Hello,

We build small motor-driven pumps and need a flexible shaft coupling to join motor and pump end to end. We expect to use 50,000 a year.

Both shafts are 1/2 inch, with a 1/8 inch square key to ASME B17.1 sunk halfway. Bores should follow the AGMA 9002 clearance fit. Each shaft offers 20 mm of usable length. The coupling must fit inside a fixed guard, so keep it within 30 mm diameter and 50 mm length. The motor bearings are small: please stay below 130 g complete.

It carries 2.5 N m steadily, in either direction, at up to 3,600 rpm, and should soften the motor's starts. Our fitters align with a straightedge, so allow for 0.3 mm of offset, 0.8 degrees of tilt and 0.4 mm of end movement each way, all at once. If the flexible part fails, the pump must keep turning until someone can stop it.

The pumps run in oil mist at -20 to 80 °C, and spares sit for months in unheated stores. Fitters carry hexagon keys and little else. They must be able to renew whatever wears without unbolting the pump; the motor slides back 25 mm on its slots. Nothing may stand proud of the turning surface.

We are aiming for a works cost of about 4 US dollars. Your plant makes small transmission parts in long runs, so dedicated tooling is acceptable, but we understand that no single machine can give this job more than 800 hours a year, and that there is no labour for hand fitting.

Regards,
Purchasing, pump division

**Design reasoning**

**What the pump asks of 30 mm**

The steady torque is 2.5 N m. I rate the coupling at 3 N m to leave a margin, and use that figure for the driving loads below. Speed is a mild load: a rubber leg of about 0.6 g at 10 mm radius pulls outward with only about 1 N at 3,600 rpm. The harder demands are misalignment, a drive that survives the loss of its flexible part, and renewal within 25 mm of motor travel.

**A drive that survives its own rubber**

A rubber disc bonded between two hubs is the simplest layout. At the full 30 mm diameter its shear stress is 16 × 3,000 / (π × 30³) = 0.57 MPa, so it would carry the torque. But a torn bond stops the pump, and a worn disc takes both hubs with it. A one-piece metal coupling with a spiral slit has the same fault when it cracks, and cushions little.

I choose two identical hubs with interlocking jaws, and a loose rubber spider between them. If the rubber goes, the jaws still overlap by 9.8 mm and drive metal to metal. Nothing fastens the hubs together, so the coupling parts by sliding.

**Two jaws a hub, four thick legs**

Three jaws a hub would share the torque over three legs instead of two. With the same 8.2 mm openings, though, the flanks of each jaw would meet in a point at 8.2 mm radius. The legs would have to be thinner, and a given offset would then squeeze them by a larger share of their width. Two jaws leave room for legs 8 mm wide.

Each leg has 0.1 mm of play a side. The hubs therefore turn about 1 degree each way before they take load, and without load the first 0.2 mm of offset is free.

In one direction two opposite legs work; in the other direction, the other two. The flat part of a flank is 5.5 mm long, centred 8.5 mm from the axis, so each leg carries 3,000 / (2 × 8.5) = 176 N. With the hubs moved 0.4 mm outward, the bevelled jaw tip leaves 8.8 mm of contact height on the less favoured hub. The pressure is 176 / (5.5 × 8.8) = 3.6 MPa.

**Rubber for oil mist**

Natural rubber swells in oil, so the spider is nitrile. I take it hard, at 85 Shore A, to limit the squeeze. Its legs are 10.7 mm thick and it measures 26.4 mm across, inside the 27 mm hubs. Square leg ends would reach 13.8 mm radius at their corners and stand proud, so the ends are crowned. A solid 13.4 mm core joins the legs and keeps the shaft ends apart.

Dots 0.5 mm high on both faces stop the hubs when they float inward. The hub faces are set 12.2 mm apart and the spider is 11.7 mm over its dots, which leaves 0.5 mm. The jaws are 11 mm high, so their tips are still 0.7 mm clear when the dots touch.

**Hub size against the mass limit**

Filling the whole envelope, 30 mm by 50 mm, would put about 149 g into the two hub bodies before adding jaws. I settle on 27 mm diameter and 15.9 mm of bore length. Each hub is then about 7.8 cm³ at 6.8 g/cm³, or 53 g.

The key presses with 3,000 / 6.35 = 472 N. The screw hole over the keyway interrupts its sides for 2.4 mm, leaving 13.5 mm by 1.59 mm of contact, at 22 MPa.

For the jaw root, I take only a 4.5 mm square lying inside it: 176 N × 5.8 mm / (4.5³ / 6) = 67 MPa. The sintered steel chosen below should yield at about 340 MPa.

**Pressed hubs, not milled ones**

There are 100,000 hubs a year. With 800 hours on any machine, each operation has 29 seconds. Milling four flanks and clearing the spaces between the jaws is unlikely to fit that, or the cost aim. Die-cast zinc would be quick, but it creeps under screw load at 80 °C.

The hub is therefore sintered steel, pressed from powder with the jaws down. Pressing gives straight flanks without draft, so they lie parallel to the legs. It asks for a 0.3 mm fillet at the jaw roots, and it cannot make grooves or cross holes. These follow:

- The outer end is faced, rounded and bored in one chucking, with a shallow band turned where the screws go.
- The jaw tips are rounded and the bore chamfered in a second chucking.
- The keyway is broached right through, between the jaws.
- The screw holes are drilled and tapped in a jig.

Steam treatment blackens the hubs and closes the pores, and oil keeps off rust in store.

The spider is injection moulded. At an estimated 6.4 minutes a shot, eight cavities need 50,000 / 8 × 6.4 / 60 = 667 hours a year; four would need 1,333. The gate is on one leg end, and its trimmed stub stays inside the hub diameter.

**Holding on with a hexagon key**

A slit hub with a clamping screw grips well. But even at 30 mm diameter the wall beside the bore is 8.65 mm, and an M4 cap head takes 7 mm of it. I use two bought M4 × 4 cup-point set screws a hub, to ISO 4029, 90 degrees apart. One holds the key; the other presses the shaft against the far side of the bore.

At 2 N m a screw presses with about 2 / (0.2 × 0.004) = 2,500 N. As delivered, the points stand 8 mm from the axis, clear of shaft and key, with the screw backs 1.3 mm below the band. An M4 × 5 would engage more thread but would sit only 0.3 mm below it. I prefer the deeper screw.

**Putting it together**

Start two screws in each hub. Stand one hub jaws up, push in the spider, then slide the second hub's jaws into the free spaces. Bevels on the jaw tips guide the legs in. On the machine, each shaft end sits level with its hub's inner face and the faces are set 12.2 mm apart.

**Check against the brief**

- Diameter 30 mm, length 50 mm: met, at 27 and 44 mm, or 44.4 mm with the end movement outward.
- Shaft length 20 mm: met; each hub uses 15.9 mm.
- Mass 130 g: met, at about 110 g.
- Bore and key standards: met, with a 12.700 to 12.725 mm bore and a 3.2 mm keyway.
- 2.5 N m both ways: the metal meets it statically at 3 N m, with 67 of 340 MPa at the jaw root; fatigue at the notch there is to be worked out. The rubber squeezes past the 10% guide, so it must change, then be tested.
- Softer starts: to be tested.
- Misalignment: metal clearance met. With 0.4 mm inward and 0.8 degrees of tilt, the jaw tips stay 12.2 - 0.4 - 11 - 0.2 = 0.6 mm clear. In that pose the tilted faces also press the dots by about 0.06 mm. Under torque the play is taken up and offset squeezes the legs, so wear and heating at 3,600 rpm are to be tested.
- Drive after rubber failure: the overlapping jaws keep driving, noisily; how long they last is to be tested.
- Renewal within 25 mm: met. The spider comes out sideways after 11 + 11.7 - 1.2 = 21.5 mm. A worn hub comes off too: with the other slid back 4.1 mm, 12.2 + 25 - 11 + 4.1 = 30.3 mm is free for its 26.9 mm.
- Hexagon keys only: met for the screws, which take a 2 mm key. Setting the 12.2 mm gap needs a gauge, which must be added to the set.
- Nothing proud: met at rest. The leg ends lie 0.3 mm inside the hub surface, and the gate stub 0.1 mm. Under load it is probably missed: squeezed 15%, the 5.5 mm flat grows by about 5.5 × (1 / √0.85 - 1) = 0.47 mm. The leg ends must be drawn in or the squeeze cut, then tested at full torque.
- -20 to 80 °C, oil mist: within nitrile's usual range; to be tested. Rust in store: to be tested.
- 800 hours: the spider meets it on the estimated cycle. Hub operations must be proved under 29 seconds.
- No hand fitting: the pieces slide together at their nominal sizes. Whether moulding holds the 0.1 mm a side on the legs is to be tested.
- 4 dollars: not costed; this must be done before release. Pressed hubs, one hub design for both ends and an unbonded spider serve it.

The main weak spot is leg squeeze. I estimate 15 to 20% at 3 N m, or 8 to 11 degrees of wind-up, against the usual 10% guide for rubber blocks. At 2.5 N m it is still about 12.5 to 17%, so this stays open: the legs need more flank area or a stiffer rubber. The other is screw thread: 3.4 mm engages, only about 0.85 of a diameter, which is the price of sinking the screws deep. At 2,500 N the shear stress in the hub thread is about 2,500 / (0.75 × π × 4 × 3.4) = 78 MPa, against a shear yield near 0.58 × 340 = 197 MPa, so it holds.

design.py (build123d, millimetres) builds the pieces and their assembly, and ends with product, the parts list, where each made piece names the folder of its shop programs. Its other words: bodies: what moves as one, the first standing still; joints: a tree, each at 0 in the pose drawn; loose: taken away before the rest moves; stops: copies that meet at the end of a range; order: each copy with the way it comes from, and how far; show: about six seconds of the product at work; stands: false if it is held, hung or bolted down; spins: how it spins; part_of: the larger machine; yearly: how many are made in a year; spec: the ratings, loads, sizes and flows of such a product; turn: leaves its place by turning.

FILE: design.py
"""Straight-jaw flexible shaft coupling, size L050, for two 1/2 inch keyed shafts."""
from math import radians, sqrt, tan

from build123d import *


INCH = 25.4

# Hub
HUB_D = 27
HUB_L = 15.9
END_FACE_D = 23.5
END_FACE_H = 0.15
EDGE_R = 1.5
BAND_W = 3.4
BAND_DEPTH = 0.2
BORE_D = INCH / 2  # AGMA 9002 clearance bore for a 1/2 inch shaft
BORE_CHAMFER = 0.25
KEY_W = INCH / 8
KEYWAY_W = 3.2  # ASME B17.1 keyway for a 1/8 inch square key, in the middle of its tolerance
KEY_TOP = BORE_D / 2 + KEY_W / 2
KEY_CORNER_R = 0.2  # clears a key with sharp edges
KEY_BACK = (sqrt(BORE_D**2 - KEY_W**2) + KEY_W) / 2  # where the screw meets a key sunk halfway into its shaft

# Jaws
JAWS = 2
JAW_H = 11
JAW_INNER_D = 14
JAW_ROOT_R = 0.3  # keeps the pressed jaw from cracking
OPENING_W = 8.2
LEAD_IN_H = 0.8
LEAD_IN_W = 0.5

# Spider
SPIDER_D = 26.4
SPIDER_T = 10.7
LEG_W = 8  # a close slip fit between the jaws
LEG_CROWN_R = 6
LEG_CORNER_R = 0.8
CORE_D = 13.4  # solid centre
DOT_D = 3  # dots that stop the hubs at the end of their float
DOT_H = 0.5
DOT_CIRCLE_D = 20
DOT_DRAFT = 15
GATE_W = 3.5  # the trimmed gate on the end of one leg
GATE_H = 1.2
GATE_STUB = 0.05

# Set screws, ISO 4029 M4 x 4: the cup point bites in and locks the screw
SCREW_D = 4
SCREW_L = 4
SCREW_PITCH = 0.7
CUP_D = 2
CONE_ANGLE = 120  # of the point and of its cup
SOCKET_AF = 2
SOCKET_DEPTH = 1.5
COUNTERSINK_D = 4.5
SCREW_Z = 7
SCREW_ANGLES = (0, 90)  # over the key, on the shaft
SCREW_SEATS = (KEY_BACK, BORE_D / 2)
POINT_R = 8  # as delivered, the points clear the shaft and its key
POINT_BITE = 0.2

# Rating and travel
TORQUE = 3  # N m
PLAY = 0.5  # degrees each way until a jaw meets a leg
TILT = 1  # degrees between the shafts
END_FLOAT = 0.5
DRAW_OFF = 18

LEGS = 2 * JAWS
LEG_ANGLE = 180 / LEGS
HUB_H = HUB_L + JAW_H
SPIDER_H = SPIDER_T + 2 * DOT_H
SPIDER_Z = HUB_L + SPIDER_H / 2
FACE_GAP = SPIDER_H + END_FLOAT
LENGTH = 2 * HUB_L + FACE_GAP
CONE_SLOPE = tan(radians(CONE_ANGLE / 2))
POINT_L = (SCREW_D - CUP_D) / 2 / CONE_SLOPE
CUP_DEPTH = CUP_D / 2 / CONE_SLOPE


def radial(angle, radius):
    """A place on a set screw's axis, with z pointing outward."""
    return Rot(0, 0, angle) * Pos(radius, 0, SCREW_Z) * Rot(0, 90, 0)


def screw_turn(radius):
    """Degrees that bring a set screw's point to this radius."""
    return round(360 * (POINT_R - radius) / SCREW_PITCH)


def jaw_spaces():
    """The room between a hub's jaws: openings for the legs, and sectors for the other hub's jaws."""
    flank, shoulder = OPENING_W / 2, HUB_H - LEAD_IN_H
    with BuildPart() as spaces:
        with BuildSketch(*[Plane.YZ.rotated((0, 0, angle)) for angle in (LEG_ANGLE, -LEG_ANGLE)]) as opening:
            Polygon((0, HUB_L), (flank, HUB_L), (flank, shoulder), (flank + LEAD_IN_W, HUB_H), (0, HUB_H), align=None)
            mirror(about=Plane.YZ)
            fillet(opening.vertices().group_by(Axis.Y)[0], JAW_ROOT_R)
        extrude(amount=HUB_D, both=True)
        with BuildSketch(Plane.XY.offset(HUB_L)):
            with PolarLocations(0, JAWS, -LEG_ANGLE):
                Rectangle(HUB_D, HUB_D, align=Align.MIN)
        extrude(amount=JAW_H)
    return spaces.part


def make_hub():
    """Outer end on z = 0, jaws up, keyway toward +x."""
    with BuildPart() as hub:
        with BuildSketch(Plane.XZ) as section:
            Polygon((BORE_D / 2, 0), (END_FACE_D / 2, 0), (END_FACE_D / 2, END_FACE_H), (HUB_D / 2, END_FACE_H),
                    (HUB_D / 2, HUB_H), (JAW_INNER_D / 2, HUB_H), (JAW_INNER_D / 2, HUB_L), (BORE_D / 2, HUB_L),
                    align=None)
            fillet(section.vertices().group_by(Axis.X)[-1], EDGE_R)
            chamfer(section.vertices().group_by(Axis.X)[0], BORE_CHAMFER)
            with Locations((HUB_D / 2, SCREW_Z)):
                Rectangle(2 * BAND_DEPTH, BAND_W, mode=Mode.SUBTRACT)
        revolve(axis=Axis.Z)
        add(jaw_spaces(), mode=Mode.SUBTRACT)
        # Keyway
        with BuildSketch():
            RectangleRounded(KEY_TOP, KEYWAY_W, KEY_CORNER_R, align=(Align.MIN, Align.CENTER))
        extrude(amount=HUB_L, mode=Mode.SUBTRACT)
        # Tapped holes, ISO metric coarse
        with Locations(*[radial(angle, HUB_D / 2 - BAND_DEPTH) for angle in SCREW_ANGLES]):
            CounterSinkHole(SCREW_D / 2, COUNTERSINK_D / 2, HUB_D / 2, counter_sink_angle=90)
    return hub.part


def make_spider():
    """Centred on the origin, legs along the axes, gate toward +x."""
    with BuildSketch() as leg_pair:
        SlotOverall(SPIDER_D, 2 * LEG_CROWN_R)
        Rectangle(SPIDER_D, LEG_W, mode=Mode.INTERSECT)
    with BuildPart() as spider:
        with BuildSketch() as cross:
            Circle(CORE_D / 2)
            for angle in (0, 2 * LEG_ANGLE):
                add(leg_pair.sketch, rotation=angle)
            fillet(cross.vertices(), LEG_CORNER_R)
        extrude(amount=SPIDER_T / 2)
        with BuildSketch(Plane.XY.offset(SPIDER_T / 2)):
            with PolarLocations(DOT_CIRCLE_D / 2, LEGS):
                Circle(DOT_D / 2)
        extrude(amount=DOT_H, taper=DOT_DRAFT)
        mirror(about=Plane.XY)
        with Locations((0, 0, SPIDER_T / 2)):
            Box(SPIDER_D / 2 + GATE_STUB, GATE_W, GATE_H, align=(Align.MIN, Align.CENTER, Align.MAX))
    return spider.part


def make_set_screw():
    """Socket face on z = 0, point down."""
    with BuildPart() as screw:
        with BuildSketch(Plane.XZ):
            Polygon((0, 0), (0, CUP_DEPTH - SCREW_L), (CUP_D / 2, -SCREW_L), (SCREW_D / 2, POINT_L - SCREW_L),
                    (SCREW_D / 2, 0), align=None)
        revolve(axis=Axis.Z)
        with BuildSketch():
            RegularPolygon(SOCKET_AF / 2, 6, major_radius=False)
        extrude(amount=-SOCKET_DEPTH, mode=Mode.SUBTRACT)
    return screw.part


LOWER = Rot(0, 0, 180)
UPPER = Pos(0, 0, LENGTH) * Rot(0, 0, -2 * LEG_ANGLE) * Rot(180, 0, 0)
SCREW_PLACES = [side * radial(angle, POINT_R + SCREW_L) for side in (LOWER, UPPER) for angle in SCREW_ANGLES]

if __name__ == "__main__":
    hub, spider, set_screw = make_hub(), make_spider(), make_set_screw()
    assembly = Compound(children=[
        LOWER * hub,  # Hub-1
        UPPER * hub,  # Hub-2
        Location((0, 0, SPIDER_Z), (0, 0, -LEG_ANGLE)) * spider,  # Spider-1
        *[place * set_screw for place in SCREW_PLACES],  # Set screw
    ])

UP = [0, 0, 1]
SHAFT_LINE = {"at": [0, 0, SPIDER_Z], "axis": UP}
# The screws tighten against the machine's keys and shafts, which are no part of the set.
SCREW_JOINTS = [{"name": f"tighten {n}", "type": "screw", "on": "driving hub" if n <= 2 else "driven hub",
                 "moves": f"screw {n}", "at": list(place.position), "axis": list(-place.z_axis.direction),
                 "pitch": SCREW_PITCH, "comes_out": True,
                 "range": [screw_turn(HUB_D / 2), screw_turn(BORE_D / 2 - POINT_BITE)]}
                for n, place in enumerate(SCREW_PLACES, 1)]
SCREW_STEPS = [{"put": [f"Set screw-{n}"], "from": list(place.z_axis.direction), "travel": 10}
               for n, place in enumerate(SCREW_PLACES, 1)]

product = {
    "name": "L050 jaw coupling, 1/2 inch bores",
    "yearly": 50000,
    "part_of": "motor-driven pump",
    "stands": False,
    "pieces": {
        "Hub": {"folder": "hub", "material": "sintered steel", "finish": "blackened steel"},
        "Spider": {"folder": "spider", "material": "rubber NBR", "finish": "black rubber"},
        "Set screw": {"bought": f"cup point set screw ISO 4029 M{SCREW_D} x {SCREW_L}, 45H",
                      "material": "alloy steel 42CrMo4", "finish": "blackened steel",
                      "threads": [{"male": True, "d": SCREW_D, "pitch": SCREW_PITCH,
                                   "from": [0, 0, 0], "to": [0, 0, POINT_L - SCREW_L]}]},
    },
    "bodies": {"driving hub": ["Hub-1"], "spider": ["Spider-1"], "driven hub": ["Hub-2"],
               **{f"screw {n}": [f"Set screw-{n}"] for n, _ in enumerate(SCREW_PLACES, 1)}},
    "joints": [
        # At work the spider floats off its dots and shares the tilt between both hubs
        {"name": "input", "type": "ball", "on": "driving hub", "moves": "spider", **SHAFT_LINE,
         "range": {"tilt": [-TILT, TILT], "lean": [-TILT, TILT], "turn": [-PLAY, PLAY]}},
        # The hub floats in until it meets the dots, and draws off; the spider then lifts out too
        {"name": "output", "type": "turn-slide", "on": "spider", "moves": "driven hub", **SHAFT_LINE,
         "range": {"slide": [-END_FLOAT, DRAW_OFF], "turn": [-PLAY, PLAY]}, "loose": True},
        *SCREW_JOINTS,
    ],
    "stops": [{"joint": "output.slide", "at": -END_FLOAT, "between": ["Hub-2", "Spider-1"]},
              *[{"joint": joint, "at": at, "between": [copy, "Spider-1"]}
                for joint, copy in (("input.turn", "Hub-1"), ("output.turn", "Hub-2")) for at in (-PLAY, PLAY)]],
    "spins": SHAFT_LINE,
    "order": [
        {"put": ["Hub-1"]},
        *SCREW_STEPS[:2],
        {"group": "second hub", "steps": [{"put": ["Hub-2"]}, *SCREW_STEPS[2:]]},
        {"put": ["Spider-1"], "from": UP, "travel": DRAW_OFF},
        {"put": ["@second hub"], "from": UP, "travel": DRAW_OFF},
    ],
    "show": [
        {"move": {"output.slide": DRAW_OFF}, "seconds": 0.8},
        {"move": {"output.slide": 0}, "seconds": 0.8},
        {"move": {joint["name"]: screw_turn(seat) for joint, seat in zip(SCREW_JOINTS, 2 * SCREW_SEATS)}, "seconds": 0.6},
        {"move": {"input.tilt": TILT}, "seconds": 0.3},
        {"move": {"input.tilt": -TILT}, "seconds": 0.3},
        {"move": {"input.tilt": 0, "input.turn": -PLAY, "output.turn": -PLAY}, "seconds": 0.3},
        {"move": {"spin": 720}, "seconds": 2.8, "steady": True},
    ],
    "spec": {
        "size": [HUB_D, HUB_D, LENGTH],
        "grams": 110,
        "mates": [[copy, "keyed hub 1/2 inch, ASME B17.1 key 1/8 inch"] for copy in ("Hub-1", "Hub-2")],
        "loads": [{"joint": "output.turn", "newton_metres": TORQUE}],
    },
}
